A club that shows machines at fairs and school evenings needs a wheeled hobby robot with two foam-disc launchers on a pan and tilt turret. The operator drives and aims it by radio, from its own pictures, with spectators close by. Later the same base must carry other top modules, so the launcher module has to come off in the hall, without tools or unwiring. Those modules will also draw power and compressed air from the base.

It works indoors, on dry floors and access ramps. The discs are bought and cannot change: soft foam, 40 mm across, 9.5 mm thick, 2.5 g. Cost matters moderately; this is a middle-priced hobby project. The maker is a general engineering workshop that can cut, machine, form, weld, print and coat metals and plastics, with outside foundries, moulders and catalogue suppliers.

| Target | Value |
|---|---|
| Robots a year | 1 |
| Mass, complete | 70 kg at most |
| Mass, top module | 15 kg at most |
| Width and length, turret at any angle | 800 x 1,250 mm at most |
| Height, at any tilt | 1,500 mm at most |
| Speed | 2 m/s at least |
| Ramps | climb 1:12, and stand still there when stopped |
| Stop button on the robot | stops it within 1.5 m from full speed |
| Pan | 200 degrees, at 50 degrees/s |
| Tilt | 15 degrees down, 30 up |
| Discs carried | 30 at least |
| Throw | 15 m |
| Rate, both launchers together | 4 discs a second |
| Supply | 12 V; 2 h at an average of 200 W |
| Air store | 8.3 bar |

**Design reasoning**

## What loads a tall robot on small wheels

I size the drive at the 70 kg limit. A 1:12 ramp asks 70 x 9.81 / 12 = 57 N. Reaching 2.27 m/s in 0.6 s asks 70 x 3.8 = 265 N. On 152.4 mm wheels, two drives share this at 2.2 + 10.1 = 12.3 N m each. The ramp alone is lasting load; the rest is a short peak.

The launchers load almost nothing. A disc at 15 m/s carries 0.5 x 0.0025 x 15² = 0.28 J; its risk to eyes must be checked against EN 71-1 before release. The turret's loads are its own weight, its starts and stops, and somebody's arm in its way.

## Choices that set the layout

| Question | Taken | Alternative | Why it loses |
|---|---|---|---|
| Frame | slotted aluminium rail, 25.4 mm | welded tube | equipment added to the base for later modules would need new holes or welded brackets |
| Rear wheels | two omni wheels | plain wheels | with 40 % of the weight and friction 0.7, turning asks 0.4 x 70 x 9.81 x 0.7 x 0.73 m = 140 N m; the drives give 38 rated, 126 at peak |
| Pan bearing | 300 mm turntable | central shaft | it fills the middle, where wires and air must pass |
| Tilt drive | lead-screw actuator | planetary gearmotor on the shaft | it would need a brake to hold the head |
| Throwing | spinning wheel and idler | spring plunger | it must be cocked again for every disc |

The rail's price is hundreds of nuts and screws. For one robot that is labour, not tooling.

## Two gearmotors, four driven wheels

Each 12 V worm gearmotor turns 285 rpm and gives 6 N m rated, 20 at peak. Its shaft leaves both sides, with a wheel on each end 62 mm from the middle. If braking throws all the weight forward, each wheel carries 172 N. At the shaft's shoulder that gives 172 x (62 − 28.5) = 5.8 N m. A sideways skid at friction 0.7 adds 172 x 0.7 x 76.2 = 9.2 N m. Together they bend the 12.7 mm steel with 75 MPa, before the shoulder's notch; the supplier must confirm the shaft for that. The paired wheels scrub a little in turns.

The gearmotors hang on mitred box-section brackets behind the front beam. Holes in the bracket's front wall let the gearbox screws and their key through.

## A turret with an open middle

The turntable carries a 244-tooth gear of module 1.25. A 75 rpm motor with a 32-tooth pinion turns it at 75 x 32 / 244 = 9.8 rpm, or 59 degrees/s. Its 34 N m at 5 A is far more than the module needs, and 42 N m at 6 A would press 140 N at the muzzle's 0.3 m radius, for up to half a second. Even with all its 13.6 kg at that radius, the module takes only 13.6 x 0.3² x 1.03 / 0.6 = 2.1 N m to reach full speed in 0.6 s. So the controller's limit is 2 A, about 10 N m, which leaves 33 N at the muzzle and some room for friction and the motor's own rotor. A trial must show that the module starts well on it.

A cam trips a switch at each end of 225 degrees. Rubber-like buffers stand 20 degrees beyond, for a failed switch. A ten-turn potentiometer reports the angle. Fingers could reach the gear mesh, so a printed guard, screwed to the turret plate, encloses both small gears and leaves 1.5 mm at the large gear's rim.

Six studs and thumbnuts hold the module plate. One keyed plug on the pan axis carries all its wires and its air tube, so nothing is unwired.

## Holding the head up

The actuator pushes 500 N on a crank. Its lever is shortest, 38.6 mm, at 20 degrees down, which leaves 19.3 N m. A 9 kg head with its centre 200 mm off the shaft would need 17.7: too thin a margin for guesses, so the real weight and centre must be worked out. With the power off, the screw holds only if its friction exceeds its slope, about 0.1; its data sheet must show that.

At the current limit the force is about 620 N. On the longest lever, 60.6 mm, that is 38 N m, shared by two pinned crank hubs. Each pin sees 19 / 0.016 = 1.2 kN on each shear face, where a 5 mm spring pin to ISO 8752 carries 8.8. At the muzzle, 0.22 m out, the 38 N m press 170 N. That hazard stays open: a balance spring must be worked out, so that the current limit can drop.

## Throwing a soft disc

Wheel and idler stand 31 mm apart and squeeze the 40 mm disc by 9. The 45 mm wheel at 18,000 rpm has a rim speed of 42 m/s. I expect the disc to leave at about 15 m/s, but the foam's stiffness and friction are unknown.

Because later modules want air anyway, air also feeds the discs. An 11.1 mm cylinder at 2.07 bar pushes 20 N, less the force of its return spring, over 38.1 mm. A stroke takes about 11 ml of free air in the cylinder, and nearly as much again in the tube behind it. The four 0.45 l tanks release about 11 l between 8.3 and 2.07 bar, enough for some 500 strokes.

Each magazine holds 20 discs on a spring. A rib keys it, so it goes in only one way round.

## Making one of everything

| Pieces | Material | Process and what it asks |
|---|---|---|
| Rails | 6063-T6 | sawn; some ends tapped, some rails drilled across |
| Angles, brackets, chocks | 6061-T6 | sawn from stock sections, drilled |
| Flat plates, cranks | 6061-T6 | laser cut; fitted holes reamed |
| Trays, dashboard, turret plate | 5052-H32 | laser cut and folded, 4 mm inside radius |
| A-frames | 6061-T6 | milled from 6.35 mm plate |
| Turret and sensor gears; pinion | 7075-T6; 42CrMo4 | hobbed; hard anodised; zinc plated |
| Hubs, wheel spacers; tilt shaft, rear axles | 6061-T6; stainless 303 | turned; bright bar ground for the shaft |
| Rear axle blocks | HDPE | milled |
| Decks and panels; launcher plates | ABS; PC | routed |
| Shells, barrels, magazines, push rods, gear guard | PA12 | powder printed; a mould for two copies is absurd |
| Launch wheels, idlers; cam | acetal | turned; routed |

The launch wheel's rim, recess, hub and bore are cut in one chucking, because at 18,000 rpm run-out becomes vibration.

Motors, wheels, turntable, actuator, air parts and most electronics are bought; three small circuit boards are made.

## Power, stopping and wires

A 50 Ah lead-acid battery, in the case that usually holds 42, sits low between the side rails, with a 150 A fuse on its post. The stop button drops the main contactor and two relays, which lay each drive motor across a 0.47 ohm resistor. That brakes a rolling robot but cannot hold a standing one. Each drive needs a spring-applied brake, released only while its motor is fed, that holds well over 2.2 N m at the axle without tipping the robot in a stop.

Drive leads follow the side rails. The head's leads climb outside the A-frames in conduit and cross to the head in free loops.

## Building and servicing it

Nuts slide into each rail first. Then come chassis and drives, rear axle, compressor and battery, the electronics module, the tower with its tanks, and the turret. The crank is built on its shaft before the A-frames close over the ends. The launchers follow, then the top bar and panels, and the magazines last. The upper deck hinges open for access to the electronics.

## Against the brief

| Target | Verdict |
|---|---|
| One a year | met: no piece needs its own mould or die |
| 70 kg | to be weighed: 64.5 kg as drawn, which leaves 5.5 kg for the brakes and the balance spring |
| Module 15 kg, no tools | tool-free: met; mass to be weighed, estimated 13.6 kg |
| 800 x 1,250 mm | met: the launcher frame's corner swings at 350 mm, so width is about 700; length reaches 1,100 |
| Height 1,500 mm | met: 1,340, with the antenna upright at 18 degrees down |
| 2 m/s | met: 285 rpm x 0.479 m = 2.27 m/s |
| Ramp 1:12 | climbing met: 2.2 of 6 N m; standing missed: if worm friction doesn't hold, it creeps |
| Stop in 1.5 m | to be tested; estimated 1.1 m |
| Pan | met: 225 degrees, 59 degrees/s |
| Tilt | met: 20 down, 35 up |
| 30 discs | met: 40 |
| 15 m throw | to be tested |
| 4 discs a second | to be tested; 38.1 mm at 250 mm/s takes 0.15 s, plus the return |
| 12 V, 2 h at 200 W | to be tested: lead-acid yields about 75 % at 17 A, so 50 x 12 x 0.75 / 200 = 2.25 h when new; 42 Ah would give 1.9 h, so 50 must be confirmed, or a larger battery drawn |
| Air at 8.3 bar | to be tested: the switch stops the compressor there, and the relief valve opens at 8.6, the tanks' own rating, which is the highest setting allowed; hose, tube and fittings up to the regulator are ordered for 10 |
| Radio and pictures | to be tested; a stop on a lost link isn't shown, and must be set up in the controller |
| Power and air for later modules | the plug brings two 12 V pairs of 5 A, and air up to 4.1 bar; the club must say whether that is enough |
| Middle cost | not costed: parts and hours must be priced before release |

The weak spots are no parking brake, a tilt drive that can press 170 N at the muzzle, a large gear whose open rim suits only clean floors, and breakers that open if a drive stalls for long. The breakers open to save the leads. The rim needs a cover, not drawn yet, unless the club can promise clean floors; its answer isn't in yet.

The model that follows has no parking brakes and no balance spring yet. Next:

1. Work out the brakes' torque, their seat on the drives and the switching of their coils, and draw them in; release waits for them.
2. Work out the head's weight and centre, then its balance spring and the lower tilt limit, and draw the spring in; release waits for this too.
3. Try the pan at its 2 A limit on the built robot before spectators come near; the drawings needn't wait.

design.py (build123d, millimetres) builds the pieces and their assembly, and ends with product, the parts list, where each made piece names the folder of its shop programs. Its other words: bodies: what moves as one, the first standing still; joins: how the copies of a body hold; joints: a tree, each at 0 in the pose drawn; stops: copies that meet at the end of a range; loops: pins that close a linkage; couples: gears, screws, belts and cables; followers: pushed along until they touch; rolls: how it runs on the floor; springs: their two ends; cables: drawn only; order: each copy with the way it comes from, and how far; show: about six seconds of the product at work; along: threaded on before the wire is fixed; limbs: a latch, tab or flap that bends as part of its piece; yearly: how many are made in a year; spec: the ratings, loads, sizes and flows of such a product; drives: what moves each axis; tools: tool points with their payload; tolerances: datums, sizes and fits that matter, by piece. Part 1 of 6:

FILE: design.py
"""A wheeled hobby robot with two foam-disc launchers on a pan and tilt turret. It faces -y; its left is +x."""

from contextlib import contextmanager
from math import acos, cos, degrees, dist, radians, sin, tan
from types import SimpleNamespace

from build123d import *


X, Y, Z = Vector(1, 0, 0), Vector(0, 1, 0), Vector(0, 0, 1)
CUT = Mode.SUBTRACT
SIDES = {"left": 1, "right": -1}


def polar(r, angle):
    return r * cos(radians(angle)), r * sin(radians(angle))


def ring(r, count, first=0):
    return [polar(r, first + 360 * k / count) for k in range(count)]


def row(count, pitch):
    return [pitch * (k - (count - 1) / 2) for k in range(count)]


def grid(across, along):
    return [(u, v) for u in row(2, across) for v in row(2, along)]


THIN, PLATE, THICK = 3.2, 4.8, 6.35
CLEAR = {2: 2.4, 3: 3.4, 4: 4.5, 5: 5.5, 6: 6.6, 8: 9}
UNF10, UNF10_PITCH, UNF10_CLEAR = 4.83, 0.794, 5.2  # 10-32
UNF38, UNF38_PITCH, UNF38_CLEAR = 9.53, 1.058, 9.8  # 3/8-24
NPT8, NPT8_PITCH, NPT4, NPT4_PITCH = 10, 0.941, 13.5, 1.411  # 1/8 and 1/4 NPT
PITCH = {2: 0.4, 3: 0.5, 4: 0.7, 5: 0.8, 6: 1, 8: 1.25, 10: 1.5, UNF10: UNF10_PITCH}
TAP_DRILL = {3: 2.5, 4: 3.3, 6: 5, UNF10: 4.05}
PILOT, PILOT_DEEP = 3.3, 12  # for tapping screws 4.2
LEAD_IN, BEND_R, WASHER = 0.5, 4, 1.6
RAIL = 25.4
HALF = RAIL / 2
SLOT, LIP, CAVITY, CAVITY_SIDE, CORE, CORE_FLAT = 6.5, 2.2, 14.6, 1.6, 9, 5.8
RAIL_EDGE, RAIL_BORE, RAIL_TAP, GROOVE_AT, GROOVE, GROOVE_DEEP = 1.6, 5, 20, 7.6, 1, 0.3
CAP, THROUGH_GRIP = 3.2, 22.8
T_NUT_T, T_NUT_BALL = 4.5, 5  # a sprung ball beside the first hole bears on the slot's floor, and keeps the nut where it is slid
LEG_HOLE, ANGLE_W, GUSSET, GUSSET_WALL, GUSSET_R, GUSSET_KEYHOLE = 14.3, 22.2, 50.8, 4, 4.2, 11.5
ANGLE_TOE, ANGLE_ROOT, GUSSET_TIP = 3, 2, 4
GUSSET_HOLES = (LEG_HOLE, LEG_HOLE + RAIL)
JOINT_HOLES = [(0, 0), (RAIL, 0), (2 * RAIL, 0), (0, RAIL), (0, 2 * RAIL)]

# ---- Chassis and drives
BEAM_L, CHASSIS_TOP = 609.6, 177.8
CHASSIS_LOW, BEAM_LOW = CHASSIS_TOP - RAIL, CHASSIS_TOP - 2 * RAIL
SIDE_X, SIDE_L, CROSS_L = 133.35, 838.2, 450
SIDE_FACE = SIDE_X + HALF
WHEEL_D, WHEEL_W, WHEEL_RIM, WHEEL_BORE, WHEEL_CIRCLE, WHEEL_LUGS = 152.4, 25.4, 131, 28.6, 47.6, 36
AXLE_Z = WHEEL_D / 2
DRIVE_X, DRIVE_Y, WHEEL_OFF, WHEEL_FACE = 240, 108, 62, 19
DRIVE_SHAFT, DRIVE_KEY, DRIVE_KEY_L, SHAFT_SHOULDER = 12.7, 3.2, 22, 28.5
HUB_D, HUB_FLANGE, HUB_PILOT = 60, 5, 23
SPACER_D, SPACER_L = 22, WHEEL_OFF + WHEEL_FACE - HUB_PILOT - SHAFT_SHOULDER
WORM_Y, WORM_RATIO = 32, 18
BRACKET_W, BRACKET_D, BRACKET_LOW, BRACKET_MITRE, BRACKET_KEYHOLE = 50.8, 38.1, 58, 38, 10.5
WIRE_CLIP_Y, WIRE_CLIP_L, WIRE_X = 195, 38, SIDE_FACE + 5.5
GEARBOX_HOLES = [(x, z) for x in row(2, 22) for z in (-4, 28)]
GEARBOX_KEYHOLE = 9.5  # the gearbox screws and their key go in through the bracket's front wall
OMNI_Y, OMNI_X, OMNI_ROW, OMNI_ROLLERS, ROLLER_D, ROLLER_L = 838, 223, 19, 5, 19, 48
OMNI_BLOCK_W, OMNI_BLOCK_L, OMNI_BLOCK_H, OMNI_LUG, OMNI_SCREWS, OMNI_TAP = 52, 56, 48, 32, 30, 22
OMNI_BLOCK_X, OMNI_BLOCK_TOP = SIDE_FACE + OMNI_BLOCK_W / 2, CHASSIS_LOW - THICK
OMNI_AXLE, OMNI_STUB, OMNI_COLLAR, OMNI_THREAD, OMNI_THREAD_L, RELIEF, RELIEF_DEEP = 12.7, 12, 22, 10, 15, 3, 1.1
OMNI_GAP, OMNI_PLAY = OMNI_X - OMNI_ROW - SIDE_FACE - OMNI_BLOCK_W - 0.25, 0.5
OMNI_BUSH_D, OMNI_BUSH_L, OMNI_BUSH_FLANGE, ROLLER_PIN, OMNI_BOLT_R = 16, 15, 1.5, 4, 59  # a bronze bush in each end of the hub
BATTERY, BATTERY_Y, BATTERY_Z = (197, 165, 170), 650, 65
TERMINAL_X, TERMINAL_Y, TERMINAL_D, TERMINAL_WELL, TERMINAL_DOWN = 85, 62, 14, 28, 14
TRAY_FRONT, TRAY_REAR, TRAY_WALL, TRAY_LIP_X, TRAY_LIP, TRAY_SCREWS = 465, 750, 106, 165, 25, (490, 725)
STRAP_BAR_X, STRAP_BAR_SPAN, STRAP_BAR_W, TRAY_POST = 58, 173, 22, (-153, 482)
CHOCK, CHOCK_Y, CHOCK_EDGE, CHOCK_GRIP, CHOCK_COUNTERBORE = (20, 82, 38), 648, 2, 9.5, 11  # a block on each side rail keeps the battery in the middle
# The 175 A connector lies on a plate on the left side rail. Each half is 55 x 80 x 25, with its screw holes outside its poles; the front one pulls off
PLUG_W, PLUG_L, PLUG_T, PLUG_NOSE, PLUG_POLES, PLUG_SCREWS, PLUG_SCREW_Y = 55, 80, 25, 26, 20, 42, 44
PLUG_X, PLUG_Y, PLUG_PLATE_L, PLUG_PLATE_SCREW_Y = SIDE_X + PLUG_SCREWS / 2, 545, 125, 102
# Each post is tapped M6, and a bolt clamps a crimped lug on it. On the plus post the fuse lies under the lug, and a bush keeps the bolt off both
TERMINAL_H, TERMINAL_TAP, FUSE_W, FUSE_H, FUSE_BOSS, STUD_HOLE, FUSE_BUSH_FLANGE = 14, 11, 22, 12, 4, 8.4, 2
MAINS_D, LUG_T, LUG_BARREL, LUG_AXIS, LUG_L, BOOT_W, BOOT_WALL = 7, 2.5, 9, 5, 25, 24, 2
COMPRESSOR_X, COMPRESSOR_Y, COMPRESSOR_Z, COMPRESSOR_TRAY_W, MOUNT_H = -38, 53, 178, 101.6, 12
COMPRESSOR_FEET = [(x, y) for x in row(2, 84) for y in (65, 175)]

# ---- Electronics module
DECK_POST_L, DECK_POST_Y, DECK_RAIL_Y, DECK_RAIL_L, PANEL_POST_L = 160, (408, 728), 225, 650, 76.2
DECK_LOW = CHASSIS_TOP + DECK_POST_L
DECK_TOP = DECK_LOW + 2 * RAIL
DECK_CROSS_Y, DECK_CROSS_L, DECK_W = (420, 822), 2 * SIDE_X - RAIL, 236
DECK_SPAN = DECK_CROSS_Y[1] - DECK_CROSS_Y[0]
DECK_SCREW_X, DECK_EDGE, DECK_CORNER, DECK_RESTS = 76.2, 18.5, 56, [(x, 378) for x in row(2, 40)]
HINGE_X, HINGE_Y, HINGE_Z, HINGE_LEAF, DECK_OPENS = 70, 16.3, 4, 30, 80
EAR, RELAY, RELAY_PITCH = 4, (28, 28, 26), 40
# Units on the decks and panels: middle, and the distance between the two screws
LOWER_UNITS = {"Distribution panel": (-52, 258, 182), "Main breaker": (78, 290, 62), "Main contactor": (78, 195, 56), "Compressor relay": (70, 70, RELAY_PITCH),
               "Coil fuse": (22, 240, 40)}
UPPER_UNITS = {"Controller": (10, 130, 66), "Audio amplifier": (60, 250, 52)}
HEAD_UNITS = {"Video selector": (-42, -46, 52), "Terminal strip": (22, -48, 46), "Accelerometer": (68, -45, 30)}
LOWER_HOLES, LOWER_HOLE_D = [(-92, 135), (-18, 135), (-28, 45), (30, 70)], 30
MAINS_X, MAINS_Z, MAINS_PITCH, MAINS_NOTCH_Y, MAINS_NOTCH = 110, CHASSIS_TOP + THICK + PLUG_T / 2, 16, 370, (16, 32)  # where the battery leads climb past the lower deck
FRONT_DECK_L, FRONT_DECK_SCREWS, FRONT_DECK_HOLE = 176, 127, (0, 12)
SUPPLY_AT, SUPPLY_SCREWS = (-79, 212), 80
SMALL_BOARD, LARGE_BOARD, BOARD_T, BOARD_EDGE, BOARD_LIFT = (50, 64), (88, 52), 1.6, 4, 6
COMPRESSOR_BOARD_AT, SHIFTER_BOARD_AT, SOLENOID_BOARD_AT, PLUG_H = (-80, 70), (-80, 105), (0, -106), 7
COMPRESSOR_PLUGS = {"supply": (-8, 25), "relay": (8, 25), "pressure": (-8, -25), "switch": (8, -25)}
SHIFTER_PLUGS = {"sensors": (0, -24), "controller": (0, 24)}
SOLENOID_PLUGS = {"supply": (-22, 19), "signals": (20, 19), **{k: (x, -19) for k, x in enumerate(row(4, 17), 1)}}
HANDLE_Y, HANDLE_SPAN, HANDLE_H, HANDLE_D, HANDLE_BEND, HANDLE_TAP, HANDLE_FOOT = 362, 76, 38, 8, 12, 10, 14
VENT_D, VENT_HOLE, VENT_BARB = 42, 34, 0.4  # a round vent in the upper deck, under the handle
STOP_PLATE, STOP_X, STOP_Y, STOP_SCREWS = (76, 104), 4, 50, 50
PANEL_LOW, SPEED_Z, SPEED_PITCH = 304, 346, 70
PANEL_SCREWS = (DECK_LOW - HALF, DECK_LOW + HALF, DECK_TOP - HALF)
DRIVE_SPEED_X, TURRET_SPEED_X, CONNECTOR = row(2, 136), row(2, 64), (0, 358, 34)
TURRET_SPEED_H = 26
# Behind each drive's controller stand a relay and a resistor, which brake its motor whenever the contactor is open
BRAKE_RELAY_X = row(2, 152)
RESISTOR, RESISTOR_FOOT, RESISTOR_SCREWS, RESISTOR_X = (14, 27, 15), 2, [(-9.9, -9.15), (9.9, 9.15)], row(2, 210)
METER_X, METER_PITCH = 55, 76.2
BUSH_X = row(3, METER_X)  # the leads of the meters and the stop button pass through the cross member

# ---- Tower, air system and turret
POST_X, TOWER_D, TOP_RAIL_Z, POST_GAP = 184.15, 330.2, 539.7, 5.6
POST_Y, POST_FACE, POST_TOP = (HALF, TOWER_D - HALF), POST_X + HALF, TOP_RAIL_Z - HALF - POST_GAP
STRAP_Z, TANK_Y, TANK_X, TANK_D, TANK_LOW, TANK_L = (265, 463.5), (96, 178), 162, 54, 238, 258
AIR_ANGLE_L, AIR_Z, AIR_PLATE_L, AIR_PLATE_CORNER, MANIFOLD_X, MANIFOLD_SCREWS = 76.2, 437, 116, 14, 82, 21
AIR_PLATE_Y = HALF + LEG_HOLE
DASH_TOP, DASH_DEEP, DASH_LOW, DASH_SCREW_Z = 560, 90, 490, 503
DASH_HOLES = {"regulator": (-39, 62, 20.5), "store gauge": (40, 55, 41), "work gauge": (105, 55, 41), "switch": (160, 55, 6.2)}
PRESSURE_SWITCH_AT, PRESSURE_SWITCH_SCREWS, PRESSURE_PORT = (-161, 46), 54, 14
AIR_BLOCK_X, AIR_BLOCK_Z, AIR_BLOCK_SCREWS = -100, DASH_TOP - THIN - 24, 50
PAN_Y, TURRET_TOP, SHOULDER_Z, SLOPE, TURRET_LIP, TURRET_RETURN = TOWER_D / 2, 591, 554, 40, 20, 22
TURRET_HALF = POST_FACE + THIN - (TURRET_TOP - SHOULDER_Z) / tan(radians(SLOPE))
TURRET_BORE, SLOPE_HOLE, SLOPE_HOLES, RIVET_HOLE, RIVET_HOLES, LIP_HOLE_DOWN = 180, 32, row(6, 2 * RAIL), 5, row(13, RAIL), 13
SPARE_HOLE, SPARE_D = (122, -118), 26
BEARING_D, BEARING_BORE, BEARING_RACE, INNER_SCREWS, OUTER_SCREWS = 300, 250, 275, ring(131, 4), [polar(143, a) for a in (50, 130, 230, 310)]
INNER_PINS, OUTER_PINS, RING_PIN_L = ring(131, 2, 45), ring(144, 2, 10), 12  # two pins centre each ring on its plate or gear
MODULE, GEAR_TEETH, PINION_TEETH, SENSOR_TEETH, BACKLASH = 1.25, 244, 32, 20, 0.12
GEAR_TOP, GEAR_BORE, GEAR_WINDOW, GEAR_WINDOWS = 610, 200, 24, ring(130, 18)
GEAR_LOW = GEAR_TOP - THICK
PINION_ANGLE, SENSOR_ANGLE, MESH_PLAY = 225, 241.5, 0.3
PINION_AT = polar(MODULE * (GEAR_TEETH + PINION_TEETH) / 2 + MESH_PLAY, PINION_ANGLE)
SENSOR_AT = polar(MODULE * (GEAR_TEETH + SENSOR_TEETH) / 2 + MESH_PLAY, SENSOR_ANGLE)
PINION_LOW, PINION_HUB_D, PINION_HUB, PINION_FACE, SENSOR_HUB_D = 594, 22, 8, 12, 16
PAN_SHAFT, PAN_SHOULDER, PAN_KEY, PAN_PILOT, PAN_SCREWS, POT_SHAFT = 10, 12, 4, 22, ring(17.5, 4, PINION_ANGLE + 45), 6.35
# The switches brake the drive at the ends of the travel, within 3 degrees. The buffers stand 20 beyond, past the 18 of a ramped stop and the 12 of coasting
PAN, PAN_TRAVEL, PAN_OVERRUN = -12, 225, 20
CAM_IN, CAM_OUT, CAM_SPAN, CAM_T, CAM_SCREWS = 128, 146, 60, 9.5, [polar(137, a) for a in (250, 290)]
CAM_TOE, CAM_RAMP = 139, 6  # each end rises as a ramp over 6 degrees
# A switch lies along the gear's rim, with its roller on the radius that SWITCH_ANGLES gives; the ramp trips it 4.5 degrees from the cam's end
SWITCH_R, SWITCH_CASE, SWITCH_LIFT, SWITCH_TRIP, SWITCH_SWING = 158, (16, 28, 10), 20, 4.5, 10
LEVER_HINGE, LEVER_ROLLER, LEVER_ROLLER_D = (156, -27), (144.5, 0), 5
SWITCH_ANGLES = {s: 270 + s * ((PAN_TRAVEL + CAM_SPAN) / 2 - SWITCH_TRIP) for s in (1, -1)}
SWITCH_HOLES = {s: [(SWITCH_R + 3, -6 * s), (SWITCH_R + 13.3, -28.2 * s)] for s in (1, -1)}  # a V-size microswitch: 22.2 x 10.3
DOG_R, DOG_ANGLE, DOG_D, DOG_H = 115, 250, 14, 11  # a steel dog under the gear meets one of two polyurethane buffers on the plate
BUFFER_R, BUFFER_D, BUFFER_H, BUFFER_STRETCH = 108, 32, 8, 0.4
DOG_AT, DOG_MEETS = polar(DOG_R, DOG_ANGLE), degrees(acos((DOG_R ** 2 + BUFFER_R ** 2 - (DOG_D + BUFFER_D) ** 2 / 4) / (2 * DOG_R * BUFFER_R)))
PAN_STOPS = [polar(BUFFER_R, DOG_ANGLE + s * (PAN_TRAVEL / 2 + PAN_OVERRUN + DOG_MEETS)) for s in (-1, 1)]
# The guard round both small gears, from the pan axis; its inner edge clears the cam and the heads of the gear's screws
GUARD = [(-150, -95, 5), (-150, -136, 5), (-132, -152, 5), (-92, -163.5, 5), (-59.5, -163.5, 8), (-59.5, -120), (-100, -95)]
GUARD_H, GUARD_ROOF, GUARD_IN, GUARD_GAP, GUARD_RIM_GAP, GUARD_SCREWS = 30, 3, 149, 1, 1.5, [(-142, -102), (-97, -136)]
EYE_X, EYE_Z, EYE_MOUNT, EYE_MOUNT_Y, EYE_SCREWS, EYE_SCREWS_BACK = 18, 505, (64, 24, 74), 57, 30, 7
STUDS, STUD_L, STUD_SPACER = ring(115, 6, 30), 38.1, 12.7

# ---- Mast, in the turret's frame: x and y from the pan axis
MODULE_D, MODULE_BORE, MODULE_Z, MODULE_RAIL_Y, SHORT_L, MODULE_SCREW_X = 254, 76.2, GEAR_TOP + STUD_SPACER, 50.8, 176, 60
MAST_Z = MODULE_Z + THIN + RAIL
# Every lead of the top module and its air tube end in one socket over the plate's bore; the plug comes up to it from inside the tower
SOCKET_W, SOCKET_Y, SOCKET_LOW, SOCKET_TOP, MODULE_PLUG_H, LATCH_W, LATCH_T, LATCH_L, LATCH_BARB = 52, (-22, 14), 627, 656.1, 34, 12, 1.2, 22, 0.5
MODULE_PLUG_LOW = SOCKET_LOW - MODULE_PLUG_H
TILT_Z = 927
TILT_UP, TILT_DOWN = 35, 20  # what the actuator's stroke gives
FRAME_X, FRAME_BASE, FRAME_KNEE, FRAME_HEAD, FRAME_H = 50.8, 146, 100, 48, 301
FRAME_FACE, PIVOT_H = FRAME_X + THICK, TILT_Z - MAST_Z
FRAME_WINDOW, WINDOW_R = [(22, 57), (106, 57), (106, 92), (42, 225), (20, 225)], 5
FRAME_SPACERS, SPACER_AF = [(s * y, z) for s in (1, -1) for y, z in ((124, 25), (88, 179))], 12.7
FOOT_H, FOOT_W, FOOT_CORNER, FOOT_SCREW_X, FOOT_SCREWS, CLIP_Y, CONDUIT_NOTCH = 50.8, 33, 16, 76.2, [(0, 20), (0, 36)], -13.5, 16
CLIP_H, CONDUIT_OFF, CONDUIT_D, CONDUIT_BORE, CONDUIT_L = (64, 216), 11.5, 12.7, 9.6, 176
SPEAKER_AT, SPEAKER_X, SPEAKER_EAR = (-78, 119), 38, 2
SPEAKER_HOLES = ring(44, 4, 120)
TILT_SHAFT, FLANGE_SCREWS, FLANGE_T, FLANGE_L, FRAME_BORE = 16, 60, 6, 19, 20
HEAD_X = 114.3
END_HUB_D, END_FLANGE_D, END_FLANGE_T, END_HUB_X, END_PIN_X = 36, 60, 9.5, FRAME_FACE + FLANGE_L + 0.3, 92
CRANK_X, CRANK_HUB_D, CRANK_FLANGE_D, CRANK_FLANGE_T, CRANK_HUB_L, CRANK_PIN_X, CROSS_PIN = 17.5, 28, 55, 5, 25, 38, 5
CRANK_FACE, CRANK_SCREWS, CRANK_SPACER_D = CRANK_X + PLATE, ring(22, 6, 30), 8
CRANK_EYE, CRANK_TIP, CRANK_EYE_R = (MODULE_RAIL_Y, 33), (6, 63), 10
PIVOT_PIN, PIVOT_L, PIVOT_THREAD_L, LUG_W = 6.35, 44.45, 9.5, 18
ACTUATOR_Z = MAST_Z + LEG_HOLE
ACTUATOR_L, ACTUATOR_STROKE, ACTUATOR_IN, ACTUATOR_LEAD = TILT_Z + CRANK_EYE[1] - ACTUATOR_Z, 50.8, 35, 3

# ---- Head, in the turret's frame
HEAD_LOW, HEAD_FRONT, HEAD_SIDE_L = 920.6, -140, 279.4
HEAD_TOP, HEAD_REAR = HEAD_LOW + RAIL, HEAD_FRONT + RAIL + HEAD_SIDE_L
END_SCREWS = [(y, HEAD_LOW + HALF - TILT_Z) for y in row(2, 46)] + [(y, -19) for y in row(2, 28)]
HUB_BLOCK = (RAIL, 50.8, 22.8)
UPRIGHT_Y, UPRIGHT_L, BAR_L = 68.7, 191.6, 406.4
BAR_Z = HEAD_TOP + UPRIGHT_L + HALF
HEAD_PANEL_W, HEAD_PANEL_H, HEAD_PANEL_CORNER, PANEL_TIE_X, PANEL_TIE_DOWN = 177.8, 149, 18, 63.5, 87
LIDAR_SCREWS, LIDAR_EYES, LIDAR_SLOT, LIDAR_SLOT_DOWN, TEE_AT = grid(27.4, 28), row(2, 24), (6, 12), 19, (0, -22)
VALVE_Z, VALVE_W, VALVE_H, VALVE_Y, VALVE_SCREWS = 1051, 23, 34, 12, [(-4, 0), (20, 0)]
VALVE_PLATE_L, VALVE_PLATE_H, VALVE_PLATE_CORNER = 86, 53, 10
DRIVER_PLATE_L, DRIVER_Z, DRIVER_DOWN, DRIVER_PITCH = 108, 1062, 58, 52
DRIVER_H, DRIVER_PLUGS, DRIVER_PLUG_H = 10, (2, 14), 12
SENDER_X, SENDER_PLATE, SENDER_Y, SENDER_SCREWS = -85, (76, 94), 46, (-8, 22)

# ---- Launcher: x and y from the magazine's axis, z from the top of the clear plate
LAUNCH_X, LAUNCH_Y = HEAD_X + SHORT_L / 2, -20
DISC_D, DISC_T, DISC_TOP, DISCS = 40, 9.5, 47.5, 20
DISC_LOW, PRINT_PLAY = DISC_TOP - DISC_T, 0.3
MAG_D, MAG_BORE, MAG_LOW, MAG_LIP, MAG_LIP_GAP, MAG_BEAD_Z, MAG_HEADROOM = 47, 41.5, -181, 2, 24, -91, 0.4
MAG_RIB, MAG_RIB_TOP, MAG_RIB_FOOT, MAG_POINT, SEAM = (12, 2), 27, 16, 10, 0.6  # wide and high; the rib keys the magazine, which goes in one way round only
MAG_LUG, MAG_LUG_L, MAG_MOUTH, MAG_FLARE = (16, 2.6), 24, (2, 4), 20  # the catch's lug at the back, too wide for the rib's slot, and the funnel of the well
CATCH_Z, CATCH_ROOT, CATCH_W, CATCH_T, CATCH_RAMP, CATCH_GAP, CATCH_OPENS = -22, 14, 18, 2.8, 8, 0.6, 4.5
CATCH_Y, CATCH_TIP = MAG_D / 2 + MAG_LUG[1] + CATCH_GAP, MAG_D / 2 + 2 * PRINT_PLAY
PADDLE_LOW, PADDLE_REAR = -51, 41  # 3 to 4 N of the thumb on the arm's end frees the magazine
MAG_CAP_H, MAG_CAP_SPIGOT, FOLLOWER_T, FOLLOWER_SKIRT = 9, 5, 3, 14
FEED_SPRING_D, FEED_SPRING_WIRE = 35, 1  # 3.6 N on a full stack, 0.75 N on the last disc
FOLLOWER_Z = DISC_TOP - DISCS * DISC_T
FEED_SPRING_L = FOLLOWER_Z - FOLLOWER_T - MAG_LOW
WELL_W, WELL_L, WELL_DEEP, WELL_CORNER, BODY_W = 68, 64, 37, (7, 14), 76
SHELL_W, SHELL_REAR, SHELL_TOP, SHELL_WALL, SHELL_WALL_H, SHELL_FLANGE, SHELL_CHEEK = 88, 62, 29, 6, 82, 6, 40
SHELL_SCREWS, TONGUE_T = [(-32, 48), (32, 48), (-12, -41), (12, -41)], 3.4
TONGUE = [(-28, -30), (-28, -66), (-56, -78, 6), (-56, -96, 6), (-26, -135), (26, -135), (56, -96, 6), (56, -30, 4)]
HOOD_W, HOOD_FRONT, HOOD_TOP = 48, 30, 62
WALL_SCREW = (-16, SHELL_REAR - SHELL_WALL - 6, SHELL_WALL_H - 8)
BARREL_W, BARREL_H, BARREL_WALL, BARREL_FRONT, THROAT_END, MUZZLE, BARREL_RIBS = 56, 27, 3, -200, -80, (62, 12, 32), (-80, -96, -112, -128)
MUZZLE_RIBS = (-186, -168, -150)
BARREL_SCREWS, BARREL_EAR, THROAT_PLAY = [(-36, -84), (36, -84), (-33, 20), (33, 20)], 3, 0.8
# The blade carries the disc just past the nip, where wheel and idler squeeze it by 9. The wheel's rim runs at 42 m/s, and a disc of 2.5 N/mm leaves at 15
NIP_Y, NIP_GAP, LAUNCH_RPM = -36, 31, 18000
# The wheel is a light cup in one piece; rim, recess, hub and bore are cut in one chucking, so that it runs true. It is pressed on until its floor is flush with the shaft
FLYWHEEL_D, FLYWHEEL_H, FLYWHEEL_Z, FLYWHEEL_WALL, FLYWHEEL_FLOOR, FLYWHEEL_HUB_D, FLYWHEEL_HUB = 45, 14, 36.5, 2.5, 3, 8, 4.5
# The motor has the 280 frame: can 24.2 x 30.5, bush 6.2, shaft 2 x 10.5, two M2 holes 16 apart
LAUNCH_MOTOR_D, LAUNCH_MOTOR_L, LAUNCH_BUSH, LAUNCH_REAR_BUSH, LAUNCH_SCREWS = 24.2, 30.5, (6.2, 2), (10, 2.5), 16
LAUNCH_SHAFT, LAUNCH_SHAFT_L, LAUNCH_KNURL, LEAD_ANGLE, LEAD_DOWN, LEAD_OUT = 2, 10.5, 2.08, 135, 27, 13.5
SHELF_T, MOTOR_SEAT_T, MOTOR_SEAT_D, MOTOR_ROOM_D, MOTOR_ROOM_LOW = 5, 2.5, 22, 28, -7
MOTOR_CUP_D, MOTOR_CONE_H, MOTOR_CUP_H = 29, 8, 15
IDLER_D, IDLER_H, IDLER_HOUSE_D, IDLER_HOUSE_H, IDLER_TYRE_T, TYRE_STRETCH, TYRE_SEAT = 28, 18.8, 35, 25, 3, 0.6, 1
FLYWHEEL_X, IDLER_X = -(NIP_GAP + FLYWHEEL_D) / 2, (NIP_GAP + IDLER_D) / 2
IDLER_PIN, IDLER_PIN_L, IDLER_SEAT = 3, 28, 5.5
BLADE_W, BLADE_T, BLADE_LOW, BLADE_TIP, BOSS_FRONT, BOSS_REAR, STROKE = 14, 6.5, 39.5, 21.5, 122, 147, 38.1
FEED_SETTING, ROD_NUT = 6, 3.2  # the slots in the cylinder's bracket set where the blade stops
BOSS_W, ROD_PIN, ROD_PIN_AT, ROD_FLOAT = 18, 3, 6, 1  # the blade hangs on a cross pin in upright slots, and finds its own height
CYLINDER_Z, CYLINDER_LEG, CYLINDER_BRACKET_W, ROD_SPACER_D, ROD_SPACER_L, ROD_SOCKET, ROD_THREAD = 51, 38.1, 44, 8, 37, 12, 12
CYLINDER_Y = HEAD_REAR + HALF - LAUNCH_Y - LEG_HOLE + PLATE
CLEAR_PLATE_Y, CLEAR_CORNER_Y, CLEAR_TAB_W, CLEAR_NOTCH, SHELL_NOSE_W = (-58, 208), -41, 92, 29, 40
CLEAR_SCREWS = [(x, y) for x in row(2, SHORT_L - RAIL) for y in (-28, 165)]


# ---- Features that many pieces share; each works in the BuildPart that calls it
def on(origin, way=Z, across=None):
    """The place whose z points along way, and whose x points along across."""
    way = Vector(way).normalized()
    return Plane(origin, x_dir=across or (Y if abs(way.X) > 0.9 else X - way * way.X), z_dir=way).location


def outline(points, plane=Plane.XY):
    """A sketch through (u, v) corners; a third number rounds that corner."""
    with BuildSketch(plane) as sketch:
        corners = [p[:2] for p in points]
        area = sum(a[0] * b[1] - a[1] * b[0] for a, b in zip(corners, corners[1:] + corners[:1]))
        Polygon(*(corners if area > 0 else corners[::-1]), align=None)
        for u, v, r in (p for p in points if len(p) > 2):
            fillet(min(sketch.vertices(), key=lambda c: dist((c.X, c.Y), (u, v))), r)
    return sketch.sketch


def folded(points, thickness, plane):
    """The section of a sheet folded along this middle line."""
    with BuildSketch(plane) as sketch:
        with BuildLine():
            FilletPolyline(*points, radius=BEND_R + thickness / 2)
        trace(line_width=thickness)
    return sketch.sketch


def block(x, y, z, r=0, about=Axis.Z, mode=Mode.ADD):
    """A box. Each size is a (from, to) pair or a width about 0; r rounds the edges along one axis."""
    spans = [s if isinstance(s, tuple) else (-s / 2, s / 2) for s in (x, y, z)]
    with BuildPart(mode=Mode.PRIVATE) as box:
        with Locations(tuple(sum(s) / 2 for s in spans)):
            Box(*(abs(b - a) for a, b in spans))
        if r:
            fillet(box.edges().filter_by(about), r)
    add(box.part, mode=mode)


def rod(d, starts, way, length, mode=Mode.ADD):
    """A cylinder from each start along way."""
    with Locations(*(on(s, way) for s in (starts if isinstance(starts, list) else [starts]))):
        Cylinder(d / 2, length, align=(Align.CENTER, Align.CENTER, Align.MIN), mode=mode)


def bore(d, starts, way, depth):
    rod(d, starts, way, depth, CUT)


def blind_thread(d, starts, way, depth):
    """A tapped hole, drilled three pitches deeper than its thread."""
    bore(d, starts, way, depth)
    bore(TAP_DRILL[d], starts, way, depth + 3 * PITCH[d])


def hexagon(flats, start, way, length, mode=Mode.ADD):
    with BuildSketch(Plane(on(start, way))) as sketch:
        RegularPolygon(flats / 2, 6, major_radius=False)
    extrude(sketch.sketch, amount=length, mode=mode)


def turned(points, mode=Mode.ADD):
    """The body that this (radius, z) profile sweeps about z."""
    revolve(outline(points, Plane.XZ), Axis.Z, mode=mode)


def groove(r, z, wide, deep):
    """A seam round a body that is turned about z."""
    turned([(r - deep, z - wide / 2), (r + 1, z - wide / 2), (r + 1, z + wide / 2), (r - deep, z + wide / 2)], CUT)


def seam(width, length, z, r):
    """The parting line round a case with rounded upright corners."""
    with BuildSketch(Plane.XY.offset(z)) as sketch:
        Rectangle(width + 2, length + 2)
        RectangleRounded(width - 2 * SEAM, length - 2 * SEAM, r, mode=CUT)
    extrude(sketch.sketch, amount=SEAM, mode=CUT)


def screw_heads(d, starts, way, high):
    """The socket heads of screws that belong to a bought unit."""
    rod(d, starts, way, high)
    for start in starts:
        hexagon(d / 2, Vector(start) + way * high, -way, 0.6 * high, CUT)


def threads(d, starts, way, depth, pitch=None, male=False):
    """The threads of a bought piece, as product lists them."""
    pitch = pitch or PITCH[d]
    return [{"male": male, "d": d, "pitch": pitch, "from": list(s), "to": list(Vector(s) + way * depth)} for s in starts]


def tap(listed):
    for t in listed:
        way = Vector(t["to"]) - Vector(t["from"])
        rod(t["d"], tuple(t["from"]), way, way.length, Mode.ADD if t["male"] else CUT)


def teeth(count, plane=Plane.XY):
    """The sketch of an involute wheel with 20 degree flanks and a tooth on +x."""
    pitch_r, pressure = MODULE * count / 2, radians(20)
    base_r, root_r, tip_r = pitch_r * cos(pressure), pitch_r - 1.25 * MODULE, pitch_r + MODULE

    def half_tooth(r):
        roll = acos(min(base_r / r, 1))
        return 90 / count - degrees(BACKLASH / 2 / pitch_r - (tan(pressure) - pressure) + tan(roll) - roll)

    start_r = max(base_r, root_r)
    radii = (start_r, (start_r + tip_r) / 2, tip_r)
    edges = []
    for k in range(count):
        rising, falling, following = ([polar(r, 360 * n / count + s * half_tooth(r)) for r in (root_r, *radii)] for n, s in ((k, -1), (k, 1), (k + 1, -1)))
        for flank in (rising, falling):
            edges += [Edge.make_three_point_arc(*flank[1:])] if count < 100 else [Edge.make_line(flank[1], flank[3])]
            edges += [Edge.make_line(*flank[:2])] if start_r > root_r else []
        edges += [Edge.make_line(rising[3], falling[3]), Edge.make_line(falling[0], following[0])]
    return plane * Face(Wire(edges))


def swung(point, angle):
    """A point (x, y) turned about z."""
    return tuple(Vector(point).rotate(Axis.Z, angle))[:2]


def board_holes(size):
    return grid(size[0] - 2 * BOARD_EDGE, size[1] - 2 * BOARD_EDGE)


def moved(points, to):
    return [(u + to[0], v + to[1]) for u, v in points]


def ears(units):
    return [(x, y + v) for x, y, pitch in units.values() for v in row(2, pitch)]


# ==== Made pieces: rails, sawn from bought lengths, and their fittings
def rail_section(double):
    """The outline (with corner radii), bores and voids of the slotted rail; the double one is 50.8 along y."""
    slot = [(-GROOVE_AT - GROOVE / 2, 0), (-GROOVE_AT, GROOVE_DEEP), (-GROOVE_AT + GROOVE / 2, 0), (-SLOT / 2, 0), (-SLOT / 2, LIP),
            (-CAVITY / 2, LIP), (-CAVITY / 2, LIP + CAVITY_SIDE), (-CORE_FLAT / 2, HALF - CORE / 2)]
    slot += [(-u, v) for u, v in reversed(slot)]
    bores = row(2, RAIL) if double else [0]
    half, points = (HALF, HALF * len(bores)), []
    for k in range(4):
        along, out = half[k % 2], half[1 - k % 2]
        face = [(-along, -out)] + [(middle + u, v - out) for middle in (bores if k % 2 else [0]) for u, v in slot]
        face = [tuple(round(c, 3) for c in swung(p, 90 * k)) for p in face]
        points += [(*face[0], RAIL_EDGE), *face[1:]]
    wide, waist, neck = HALF - LIP, HALF - CAVITY / 2 - LIP, HALF - CORE / 2
    void = [(wide, -waist), (wide, waist), (CAVITY / 2, waist), (CORE_FLAT / 2 - 0.5, neck)]
    void += [(-u, v) for u, v in reversed(void[1:])] + [(-u, -v) for u, v in void[1:]] + [(u, -v) for u, v in reversed(void[2:])]
    return points, [(0, y) for y in bores], [void] if double else []


# Each rail: length, double, the ends tapped M6, and where it is drilled across
RAILS = {
    "Front beam": (BEAM_L, True, (0, 1), []),
    "Side rail": (SIDE_L, False, (0, 1), []),
    "Cross member": (CROSS_L, False, (0, 1), []),
    "Deck post": (DECK_POST_L, False, (), []),
    "Panel post": (PANEL_POST_L, False, (), []),
    "Deck rail": (DECK_RAIL_L, True, (0,), [DECK_CROSS_Y[0] - DECK_RAIL_Y]),
    "Deck cross member": (DECK_CROSS_L, True, (0, 1), [DECK_CROSS_L / 2 + x for x in BUSH_X]),
    "Front post": (POST_TOP - CHASSIS_TOP, False, (), []),
    "Rear post": (POST_TOP - CHASSIS_TOP - RAIL, False, (), []),
    "Top rail": (TOWER_D, False, (0, 1), []),
    "Short rail": (SHORT_L, False, (), []),
    "Launcher rear rail": (SHORT_L, False, (), [HALF, SHORT_L - HALF]),
    "Launcher side rail": (HEAD_SIDE_L, False, (0, 1), []),
    "Upright": (UPRIGHT_L, False, (), []),
    "Top bar": (BAR_L, False, (0, 1), []),
}


def slotted_rail(name):
    length, double, tapped, crossed = RAILS[name]
    points, bores, voids = rail_section(double)
    with BuildPart() as part:
        extrude(outline(points), amount=length)
        for void in voids:
            extrude(outline(void), amount=length, mode=CUT)
        bore(RAIL_BORE, [(*b, 0) for b in bores], Z, length)
        for end in tapped:
            bore(6, [(*b, end * length) for b in bores], Z * (1 - 2 * end), RAIL_TAP)
        for z in crossed:
            bore(CLEAR[6], (-HALF, bores[0][1], z), X, RAIL)
    return part.part


def make_front_beam():
    return slotted_rail("Front beam")


def make_side_rail():
    return slotted_rail("Side rail")


def make_cross_member():
    return slotted_rail("Cross member")


def make_deck_post():
    return slotted_rail("Deck post")


def make_panel_post():
    return slotted_rail("Panel post")


def make_deck_rail():
    return slotted_rail("Deck rail")


def make_deck_cross_member():
    return slotted_rail("Deck cross member")


def make_front_post():
    return slotted_rail("Front post")


def make_rear_post():
    return slotted_rail("Rear post")


def make_top_rail():
    return slotted_rail("Top rail")


def make_short_rail():
    return slotted_rail("Short rail")


def make_launcher_rear_rail():
    return slotted_rail("Launcher rear rail")


def make_launcher_side_rail():
    return slotted_rail("Launcher side rail")


def make_upright():
    return slotted_rail("Upright")


def make_top_bar():
    return slotted_rail("Top bar")


def angle_piece(tall, length, foot_holes, leg_holes, leg_hole_d):
    """A length of angle with its corner on z, the foot along x and the leg along y; holes are (from the corner, z)."""
    with BuildPart() as part:
        extrude(outline([(0, 0), (RAIL, 0), (RAIL, PLATE, ANGLE_TOE), (PLATE, PLATE, ANGLE_ROOT), (PLATE, tall, ANGLE_TOE), (0, tall)]), amount=length / 2, both=True)
        for x, z in foot_holes:
            bore(CLEAR[6], (x, 0, z), Y, PLATE)
        bore(leg_hole_d, [(0, y, z) for y, z in leg_holes], X, PLATE)
    return part.part


def make_corner_angle():
    return angle_piece(RAIL, ANGLE_W, [(LEG_HOLE, 0)], [(HALF, 0)], CLEAR[6])


def make_wide_angle():
    holes = [(LEG_HOLE, z) for z in row(3, RAIL)]
    return angle_piece(RAIL, AIR_ANGLE_L, holes, holes, CLEAR[6])


def make_cylinder_bracket():
    with BuildPart() as part:
        add(angle_piece(CYLINDER_LEG, CYLINDER_BRACKET_W, [], [(CYLINDER_Z - RAIL, 0)], UNF38_CLEAR))
        with BuildSketch(Plane.XZ):
            with Locations(*[(LEG_HOLE, z) for z in row(2, RAIL)]):
                SlotCenterToCenter(FEED_SETTING, CLEAR[6])
        extrude(amount=-PLATE, mode=CUT)
    return part.part


def make_joining_plate():
    far = 2 * RAIL + HALF
    with BuildPart() as part:
        extrude(outline([(-HALF, -HALF, 1), (far, -HALF, 1), (far, HALF, 1), (HALF, far, 1), (-HALF, far, 1)]), amount=PLATE)
        with Locations(*JOINT_HOLES):
            Hole(CLEAR[6] / 2)
    return part.part


def make_joining_strip():
    with BuildPart() as part:
        with BuildSketch():
            RectangleRounded(3 * RAIL, RAIL, 1)
        extrude(amount=PLATE)
        with GridLocations(RAIL, 0, 3, 1):
            Hole(CLEAR[6] / 2)
    return part.part


# ==== Made pieces: chassis
def make_motor_bracket():
    """Its origin lies on the wall that meets the beam, at the height of the axle."""
    low, top = BRACKET_LOW - AXLE_Z, CHASSIS_TOP - AXLE_Z
    with BuildPart() as part:
        extrude(outline([(0, low), (BRACKET_D, low), (BRACKET_D, top - BRACKET_D * tan(radians(BRACKET_MITRE))), (0, top)], Plane.YZ), amount=BRACKET_W / 2, both=True)
        block(BRACKET_W - 2 * THIN, (THIN, BRACKET_D - THIN), (low, top), mode=CUT)
        bore(CLEAR[6], [(x, 0, top - z) for x in row(2, RAIL) for z in (HALF, RAIL + HALF)], Y, THIN)
        bore(BRACKET_KEYHOLE, [(x, BRACKET_D - THIN, top - RAIL - HALF) for x in row(2, RAIL)], Y, THIN)
        bore(CLEAR[5], [(x, BRACKET_D - THIN, z) for x, z in GEARBOX_HOLES], Y, THIN)
        bore(GEARBOX_KEYHOLE, [(x, 0, z) for x, z in GEARBOX_HOLES], Y, THIN)
    return part.part


HUB_PROFILE = [(WHEEL_BORE / 2 - 0.05 - LEAD_IN, -HUB_PILOT), (WHEEL_BORE / 2 - 0.05, LEAD_IN - HUB_PILOT), (WHEEL_BORE / 2 - 0.05, 0), (HUB_D / 2, 0),
               (HUB_D / 2, HUB_FLANGE - LEAD_IN), (HUB_D / 2 - LEAD_IN, HUB_FLANGE)]
HUB_KEYWAY = DRIVE_SHAFT / 2 + 1.5


def bored(profile, d):
    """A turned profile closed round a through bore with a lead-in at each mouth."""
    low, high = profile[0][1], profile[-1][1]
    return [*profile, (d / 2 + LEAD_IN, high), (d / 2, high - LEAD_IN), (d / 2, low + LEAD_IN), (d / 2 + LEAD_IN, low)]


def make_wheel_hub():
    with BuildPart() as part:
        turned(bored(HUB_PROFILE, DRIVE_SHAFT))
        block((0, HUB_KEYWAY), DRIVE_KEY, (-HUB_PILOT, HUB_FLANGE), mode=CUT)
        with PolarLocations(WHEEL_CIRCLE / 2, 6):
            Hole(CLEAR[5] / 2)
    return part.part


def plain(d, length):
    return [(d / 2 - LEAD_IN, 0), (d / 2, LEAD_IN), (d / 2, length - LEAD_IN), (d / 2 - LEAD_IN, length)]


SPACER_PROFILE, SPACER_BORE = plain(SPACER_D, SPACER_L), DRIVE_SHAFT + 0.3


def make_wheel_spacer():
    with BuildPart() as part:
        turned(solid(SPACER_PROFILE))
        Hole(SPACER_BORE / 2)
    return part.part


def make_omni_plate():
    with BuildPart() as part:
        with BuildSketch():
            RectangleRounded(2 * OMNI_BLOCK_X + OMNI_BLOCK_W, OMNI_BLOCK_L, 2)
        extrude(amount=THICK)
        with Locations(*grid(2 * SIDE_X, RAIL), *grid(2 * OMNI_BLOCK_X, OMNI_SCREWS)):
            Hole(CLEAR[6] / 2)
    return part.part


def make_omni_block():
    """Along z lies the axle, along y the way up."""
    top = OMNI_BLOCK_TOP - AXLE_Z
    side = [(OMNI_LUG / 2, -OMNI_LUG / 2, 6), (OMNI_LUG / 2, top - OMNI_BLOCK_H, 9), (OMNI_BLOCK_L / 2, top - OMNI_BLOCK_H), (OMNI_BLOCK_L / 2, top)]
    with BuildPart() as part:
        extrude(outline(side + [(-p[0], *p[1:]) for p in reversed(side)]), amount=OMNI_BLOCK_W)
        Hole(OMNI_STUB / 2)
        blind_thread(6, [(x, top, OMNI_BLOCK_W / 2) for x in row(2, OMNI_SCREWS)], -Y, OMNI_TAP)
    return part.part


def stud_end(d, z, length, way):
    """The profile of a threaded end, from its shoulder at z outward, with relief and chamfer."""
    root = d / 2 - RELIEF_DEEP
    return [(root, z), (root, z + way * RELIEF), (d / 2, z + way * RELIEF), (d / 2, z + way * (length - RELIEF_DEEP)), (root, z + way * length)]


JOURNAL_END = OMNI_GAP + 2 * OMNI_ROW + OMNI_PLAY
OMNI_AXLE_PROFILE = [*stud_end(OMNI_THREAD, 1 - OMNI_BLOCK_W, OMNI_THREAD_L + 1, -1)[::-1], (OMNI_STUB / 2 - LEAD_IN, 1 - OMNI_BLOCK_W), (OMNI_STUB / 2 - 0.025, 2 - OMNI_BLOCK_W),
                     (OMNI_STUB / 2 - 0.025, 0), (OMNI_COLLAR / 2, 0), (OMNI_COLLAR / 2, OMNI_GAP), (OMNI_AXLE / 2 - 0.03, OMNI_GAP), (OMNI_AXLE / 2 - 0.03, JOURNAL_END - 1),
                     (OMNI_AXLE / 2 - LEAD_IN, JOURNAL_END), *stud_end(OMNI_THREAD, JOURNAL_END, OMNI_THREAD_L, 1)]


def solid(profile):
    """A turned profile closed along its axis."""
    return [(0, profile[0][1]), *profile, (0, profile[-1][1])]


def make_omni_axle():
    with BuildPart() as part:
        turned(solid(OMNI_AXLE_PROFILE))
    return part.part

def make_battery_tray():
    """Its origin lies under the battery's middle, on the tray's floor."""
    top = CHASSIS_LOW - BATTERY_Z
    side = [(TRAY_WALL, -THIN / 2), (TRAY_WALL, top - THIN / 2), (TRAY_LIP_X - THIN / 2, top - THIN / 2), (TRAY_LIP_X - THIN / 2, top - TRAY_LIP)]
    with BuildPart() as part:
        extrude(folded([(-x, z) for x, z in reversed(side)] + side, THIN, Plane.XZ.offset(BATTERY_Y - TRAY_REAR)), amount=TRAY_REAR - TRAY_FRONT, dir=-Y)
        bore(CLEAR[6], [(s * SIDE_X, y - BATTERY_Y, top) for s in (1, -1) for y in TRAY_SCREWS], -Z, THIN)
        bore(CLEAR[4], (TRAY_POST[0], TRAY_POST[1] - BATTERY_Y, top), -Z, THIN)
        bore(CLEAR[6], [(*p, 0) for p in grid(2 * STRAP_BAR_X, STRAP_BAR_SPAN)], -Z, THIN)
        for s in (1, -1):
            bore(RIVET_HOLE, [(s * TRAY_LIP_X, (TRAY_FRONT + TRAY_REAR) / 2 - BATTERY_Y + y, top - TRAY_LIP + 8) for y in row(11, RAIL)], X * -s, THIN)
    return part.part


def make_battery_bar():
    with BuildPart() as part:
        with BuildSketch():
            RectangleRounded(STRAP_BAR_W, STRAP_BAR_SPAN + STRAP_BAR_W, 3)
        extrude(amount=THICK)
        with GridLocations(0, STRAP_BAR_SPAN, 1, 2):
            Hole(CLEAR[6] / 2)
    return part.part


def make_battery_chock():
    """Its origin lies on the rail's slot; z points at the battery, y up."""
    thick, length, high = CHOCK
    with BuildPart() as part:
        block(length, (-HALF, high - HALF), (0, thick), CHOCK_EDGE, Axis.X)
        with Locations((0, 0, thick)), GridLocations(RAIL, 0, 2, 1):
            CounterBoreHole(CLEAR[6] / 2, CHOCK_COUNTERBORE / 2, thick - CHOCK_GRIP)
    return part.part


SOCKET_SCREWS = [(x, PLUG_SCREW_Y) for x in row(2, PLUG_SCREWS)]


def make_connector_plate():
    """Its origin lies under the socket's mouth; its tail lies on the rail, inside the deck post's plate."""
    half, rail_x = PLUG_SCREWS / 2 + HALF - 1, SIDE_X - PLUG_X
    tail = 2 * rail_x + half
    with BuildPart() as part:
        extrude(outline([(-half, 0, 3), (half, 0, 3), (half, PLUG_L, 3), (tail, PLUG_PLATE_SCREW_Y + HALF, 3), (tail, PLUG_PLATE_L, 3), (-half, PLUG_PLATE_L, 3)]), amount=THICK)
        with Locations(*[(rail_x, PLUG_PLATE_SCREW_Y + y) for y in row(2, RAIL)]):
            Hole(CLEAR[6] / 2)
        with Locations(*SOCKET_SCREWS):
            Hole(6 / 2)
    return part.part


def make_compressor_tray():
    """Its origin lies at the front edge of its floor."""
    rise = CHASSIS_TOP + RAIL - BEAM_LOW
    with BuildPart() as part:
        extrude(folded([(0, -THIN / 2), (TOWER_D + THIN / 2, -THIN / 2), (TOWER_D + THIN / 2, rise)], THIN, Plane.YZ), amount=COMPRESSOR_TRAY_W / 2, both=True)
        bore(CLEAR[6], [(x, HALF, 0) for x in row(2, DECK_SCREW_X)], -Z, THIN)
        bore(CLEAR[6], [(x, TOWER_D, rise - HALF) for x in row(2, DECK_SCREW_X)], Y, THIN)
        bore(CLEAR[5], [(x, COMPRESSOR_Y + y, 0) for x, y in COMPRESSOR_FEET], -Z, THIN)
    return part.part


# ==== Made pieces: electronics module. A deck's origin lies over the middle of the front cross member
def make_lower_deck():
    with BuildPart() as part:
        with BuildSketch():
            with Locations((0, DECK_SPAN / 2)):
                RectangleRounded(DECK_W, DECK_SPAN + RAIL, 3)
        extrude(amount=THICK)
        with Locations(*moved(grid(2 * DECK_SCREW_X, DECK_SPAN), (0, DECK_SPAN / 2)), *DECK_RESTS):
            Hole(CLEAR[6] / 2)
        with Locations(*LOWER_HOLES):
            Hole(LOWER_HOLE_D / 2)
        with Locations(*ears(LOWER_UNITS), *moved(board_holes(SMALL_BOARD), COMPRESSOR_BOARD_AT)):
            Hole(3 / 2)
        with BuildSketch():
            with Locations((DECK_W / 2, MAINS_NOTCH_Y)):
                RectangleRounded(2 * MAINS_NOTCH[0], MAINS_NOTCH[1], 5)
        extrude(amount=THICK, mode=CUT)
    return part.part


HINGE_SCREWS = [(s * HINGE_X + x, HINGE_LEAF) for s in (1, -1) for x in row(2, RAIL)]
UPPER_HOLE, UPPER_HOLE_D = (0, 52), 26


def make_upper_deck():
    rear = DECK_SPAN - HALF - 2
    side = [(DECK_W / 2, DECK_EDGE, 2), (DECK_W / 2, rear - DECK_CORNER, 2), (DECK_W / 2 - DECK_CORNER, rear, 2)]
    with BuildPart() as part:
        extrude(outline(side + [(-x, y, r) for x, y, r in reversed(side)]), amount=THICK)
        with Locations(*ears(UPPER_UNITS), *moved(board_holes(SMALL_BOARD), SHIFTER_BOARD_AT)):
            Hole(3 / 2)
        with Locations(*HINGE_SCREWS, *[(x, HANDLE_Y) for x in row(2, HANDLE_SPAN)], *moved([(0, y) for y in row(2, SUPPLY_SCREWS)], SUPPLY_AT)):
            Hole(CLEAR[4] / 2)
        with Locations(UPPER_HOLE):
            Hole(UPPER_HOLE_D / 2)
        with Locations((0, HANDLE_Y)):
            Hole(VENT_HOLE / 2)
    return part.part


def make_controller_panel():
    """Its y counts from the lower edge."""
    with BuildPart() as part:
        with BuildSketch():
            RectangleRounded(2 * SIDE_FACE, DECK_TOP - PANEL_LOW, 2, align=(Align.CENTER, Align.MIN))
        extrude(amount=THICK)
        with Locations(*[(s * SIDE_X, z - PANEL_LOW) for s in (1, -1) for z in PANEL_SCREWS]):
            Hole(CLEAR[6] / 2)
        with Locations(*moved(ears({x: (x, SPEED_Z, SPEED_PITCH) for x in DRIVE_SPEED_X + TURRET_SPEED_X} | {"plug": CONNECTOR}), (0, -PANEL_LOW))):
            Hole(3 / 2)
        with Locations((0, SPEED_Z - PANEL_LOW)), Locations(*ears({x: (x, 0, RELAY_PITCH) for x in BRAKE_RELAY_X}), *[(x - u, v) for x in RESISTOR_X for u, v in RESISTOR_SCREWS]):
            Hole(3 / 2)
    return part.part


def make_front_deck():
    with BuildPart() as part:
        with BuildSketch():
            RectangleRounded(2 * SIDE_FACE, FRONT_DECK_L, 3)
        extrude(amount=THICK)
        with GridLocations(2 * SIDE_X, FRONT_DECK_SCREWS, 2, 2):
            Hole(CLEAR[6] / 2)
        with Locations(FRONT_DECK_HOLE):
            Hole(LOWER_HOLE_D / 2)
    return part.part


def make_stop_plate():
    with BuildPart() as part:
        with BuildSketch():
            with Locations((0, STOP_PLATE[1] / 2 - HALF)):
                RectangleRounded(*STOP_PLATE, 3)
        extrude(amount=PLATE)
        with GridLocations(RAIL, 0, 2, 1):
            Hole(CLEAR[6] / 2)
        with Locations(*[(0, STOP_Y + y) for y in row(2, STOP_SCREWS)]):
            Hole(CLEAR[4] / 2)
        with Locations((20, STOP_Y)):
            Hole(8 / 2)
    return part.part


def make_tower_strap():
    with BuildPart() as part:
        with BuildSketch():
            RectangleRounded(TOWER_D, RAIL, 1, align=(Align.MIN, Align.CENTER))
        extrude(amount=PLATE)
        with Locations(*[(y, 0) for y in POST_Y]):
            Hole(CLEAR[6] / 2)
        with Locations(*[(y, 0) for y in TANK_Y]):
            Hole(CLEAR[5] / 2)
    return part.part


def make_air_plate():
    """Its origin lies at the post's inner face."""
    half = AIR_ANGLE_L / 2
    with BuildPart() as part:
        extrude(outline([(0, -half, 1), (0, half, 1), (AIR_PLATE_CORNER - AIR_PLATE_L, half, 1), (-AIR_PLATE_L, half - AIR_PLATE_CORNER, 1), (-AIR_PLATE_L, -half, 1)]), amount=PLATE)
        with Locations(*[(-LEG_HOLE, y) for y in row(3, RAIL)]):
            Hole(CLEAR[6] / 2)
        with Locations(*[(MANIFOLD_X - POST_X + HALF + x, 7) for x in row(2, MANIFOLD_SCREWS)]):
            Hole(CLEAR[4] / 2)
    return part.part


def make_dashboard():
    """Its origin lies on its top, over the rear posts' back faces."""
    with BuildPart() as part:
        extrude(folded([(THIN / 2, DASH_LOW - DASH_TOP), (THIN / 2, -THIN / 2), (DASH_DEEP, -THIN / 2)], THIN, Plane.YZ), amount=POST_FACE, both=True)
        bore(CLEAR[6], [(s * POST_X, 0, DASH_SCREW_Z - DASH_TOP) for s in (1, -1)], Y, THIN)
        for x, y, d in DASH_HOLES.values():
            bore(d, (x, y, 0), -Z, THIN)
        bore(CLEAR[4], [(*p, 0) for p in moved([(0, y) for y in row(2, PRESSURE_SWITCH_SCREWS)], PRESSURE_SWITCH_AT)], -Z, THIN)
        bore(PRESSURE_PORT, (*PRESSURE_SWITCH_AT, 0), -Z, THIN)
        bore(CLEAR[4], [(AIR_BLOCK_X + x, 0, AIR_BLOCK_Z - DASH_TOP) for x in row(2, AIR_BLOCK_SCREWS)], Y, THIN)
    return part.part


EYE_MOUNT_SCREWS = [(x, EYE_MOUNT_Y + EYE_SCREWS_BACK - PAN_Y) for x in row(2, EYE_SCREWS)]


def make_turret_plate():
    """Its origin lies on the pan axis, on its top."""
    shift, mid = THIN / 2 * tan(radians(SLOPE / 2)), POST_FACE + THIN / 2
    knee = (mid, -THIN / 2 - (mid - TURRET_HALF + shift) * tan(radians(SLOPE)))
    low = POST_TOP + THIN / 2 - TURRET_TOP
    side = [(TURRET_HALF - shift, -THIN / 2), knee, (mid, low), (mid - TURRET_RETURN, low)]
    lip_half, lip_y = TURRET_HALF - 7, TOWER_D / 2 - THIN / 2
    with BuildPart() as part:
        extrude(folded([(-x, z) for x, z in reversed(side)] + side, THIN, Plane.XZ), amount=TOWER_D / 2, both=True)
        for s in (1, -1):
            block(2 * (lip_half + THIN), (s * (TOWER_D / 2 - 3 * THIN), s * TOWER_D / 2), (-2 * THIN, 0), mode=CUT)
            extrude(folded([(s * (TOWER_D / 2 - 3 * THIN), -THIN / 2), (s * lip_y, -THIN / 2), (s * lip_y, -TURRET_LIP)], THIN, Plane.YZ), amount=lip_half, both=True)
            bore(RIVET_HOLE, [(x, s * TOWER_D / 2, -LIP_HOLE_DOWN) for x in RIVET_HOLES[1:-1]], Y * -s, THIN)
            for d, places in ((RIVET_HOLE, [y for y in RIVET_HOLES if y not in RIVET_HOLES[::6]]), (CLEAR[6], RIVET_HOLES[::6])):
                bore(d, [(s * POST_FACE, y, TOP_RAIL_Z - TURRET_TOP) for y in places], X * s, THIN)
            normal = Vector(s * sin(radians(SLOPE)), 0, cos(radians(SLOPE)))
            bore(SLOPE_HOLE, [Vector(s * (side[0][0] + knee[0]) / 2, y, (side[0][1] + knee[1]) / 2) + normal * THIN for y in SLOPE_HOLES], -normal, 2 * THIN)
            bore(3, [(*swung(p, SWITCH_ANGLES[s]), 0) for p in SWITCH_HOLES[s]], -Z, THIN)
        for d, places in ((TURRET_BORE, [(0, 0)]), (SPARE_D, [SPARE_HOLE]), (CLEAR[5], INNER_SCREWS), (PAN_PILOT + 0.2, [PINION_AT]), (UNF38_CLEAR, [SENSOR_AT]),
                          (CLEAR[4], moved(PAN_SCREWS, PINION_AT) + EYE_MOUNT_SCREWS), (CROSS_PIN, INNER_PINS), (CLEAR[8], PAN_STOPS), (3, GUARD_SCREWS)):
            bore(d, [(*p, 0) for p in places], -Z, THIN)
    return part.part


GEAR_HOLES = [(GEAR_BORE, [(0, 0)]), (GEAR_WINDOW, GEAR_WINDOWS), (CLEAR[5], OUTER_SCREWS), (UNF10_CLEAR, STUDS), (4, CAM_SCREWS), (CROSS_PIN, OUTER_PINS), (CLEAR[8], [DOG_AT])]


def make_turret_gear():
    with BuildPart() as part:
        with BuildSketch(mode=Mode.PRIVATE) as holes:
            for d, places in GEAR_HOLES:
                with Locations(*places):
                    Circle(d / 2)
        extrude(teeth(GEAR_TEETH) - holes.sketch, amount=THICK, dir=Z)
    return part.part


PINION_KEYWAY = PAN_SHAFT / 2 + 1.8


def small_gear(count, hub_d, shaft, set_screw):
    with BuildPart() as part:
        extrude(teeth(count, Plane.XY.offset(PINION_HUB)), amount=PINION_FACE)
        rod(hub_d, (0, 0, 0), Z, PINION_HUB)
        Hole(shaft / 2)
        bore(set_screw, (0, 0, PINION_HUB / 2), -X, hub_d / 2)
    return part.part


def make_pan_pinion():
    with BuildPart() as part:
        add(small_gear(PINION_TEETH, PINION_HUB_D, PAN_SHAFT, 4))
        block((0, PINION_KEYWAY), PAN_KEY, (0, PINION_HUB + PINION_FACE), mode=CUT)
    return part.part


def make_sensor_gear():
    return small_gear(SENSOR_TEETH, SENSOR_HUB_D, POT_SHAFT, 3)
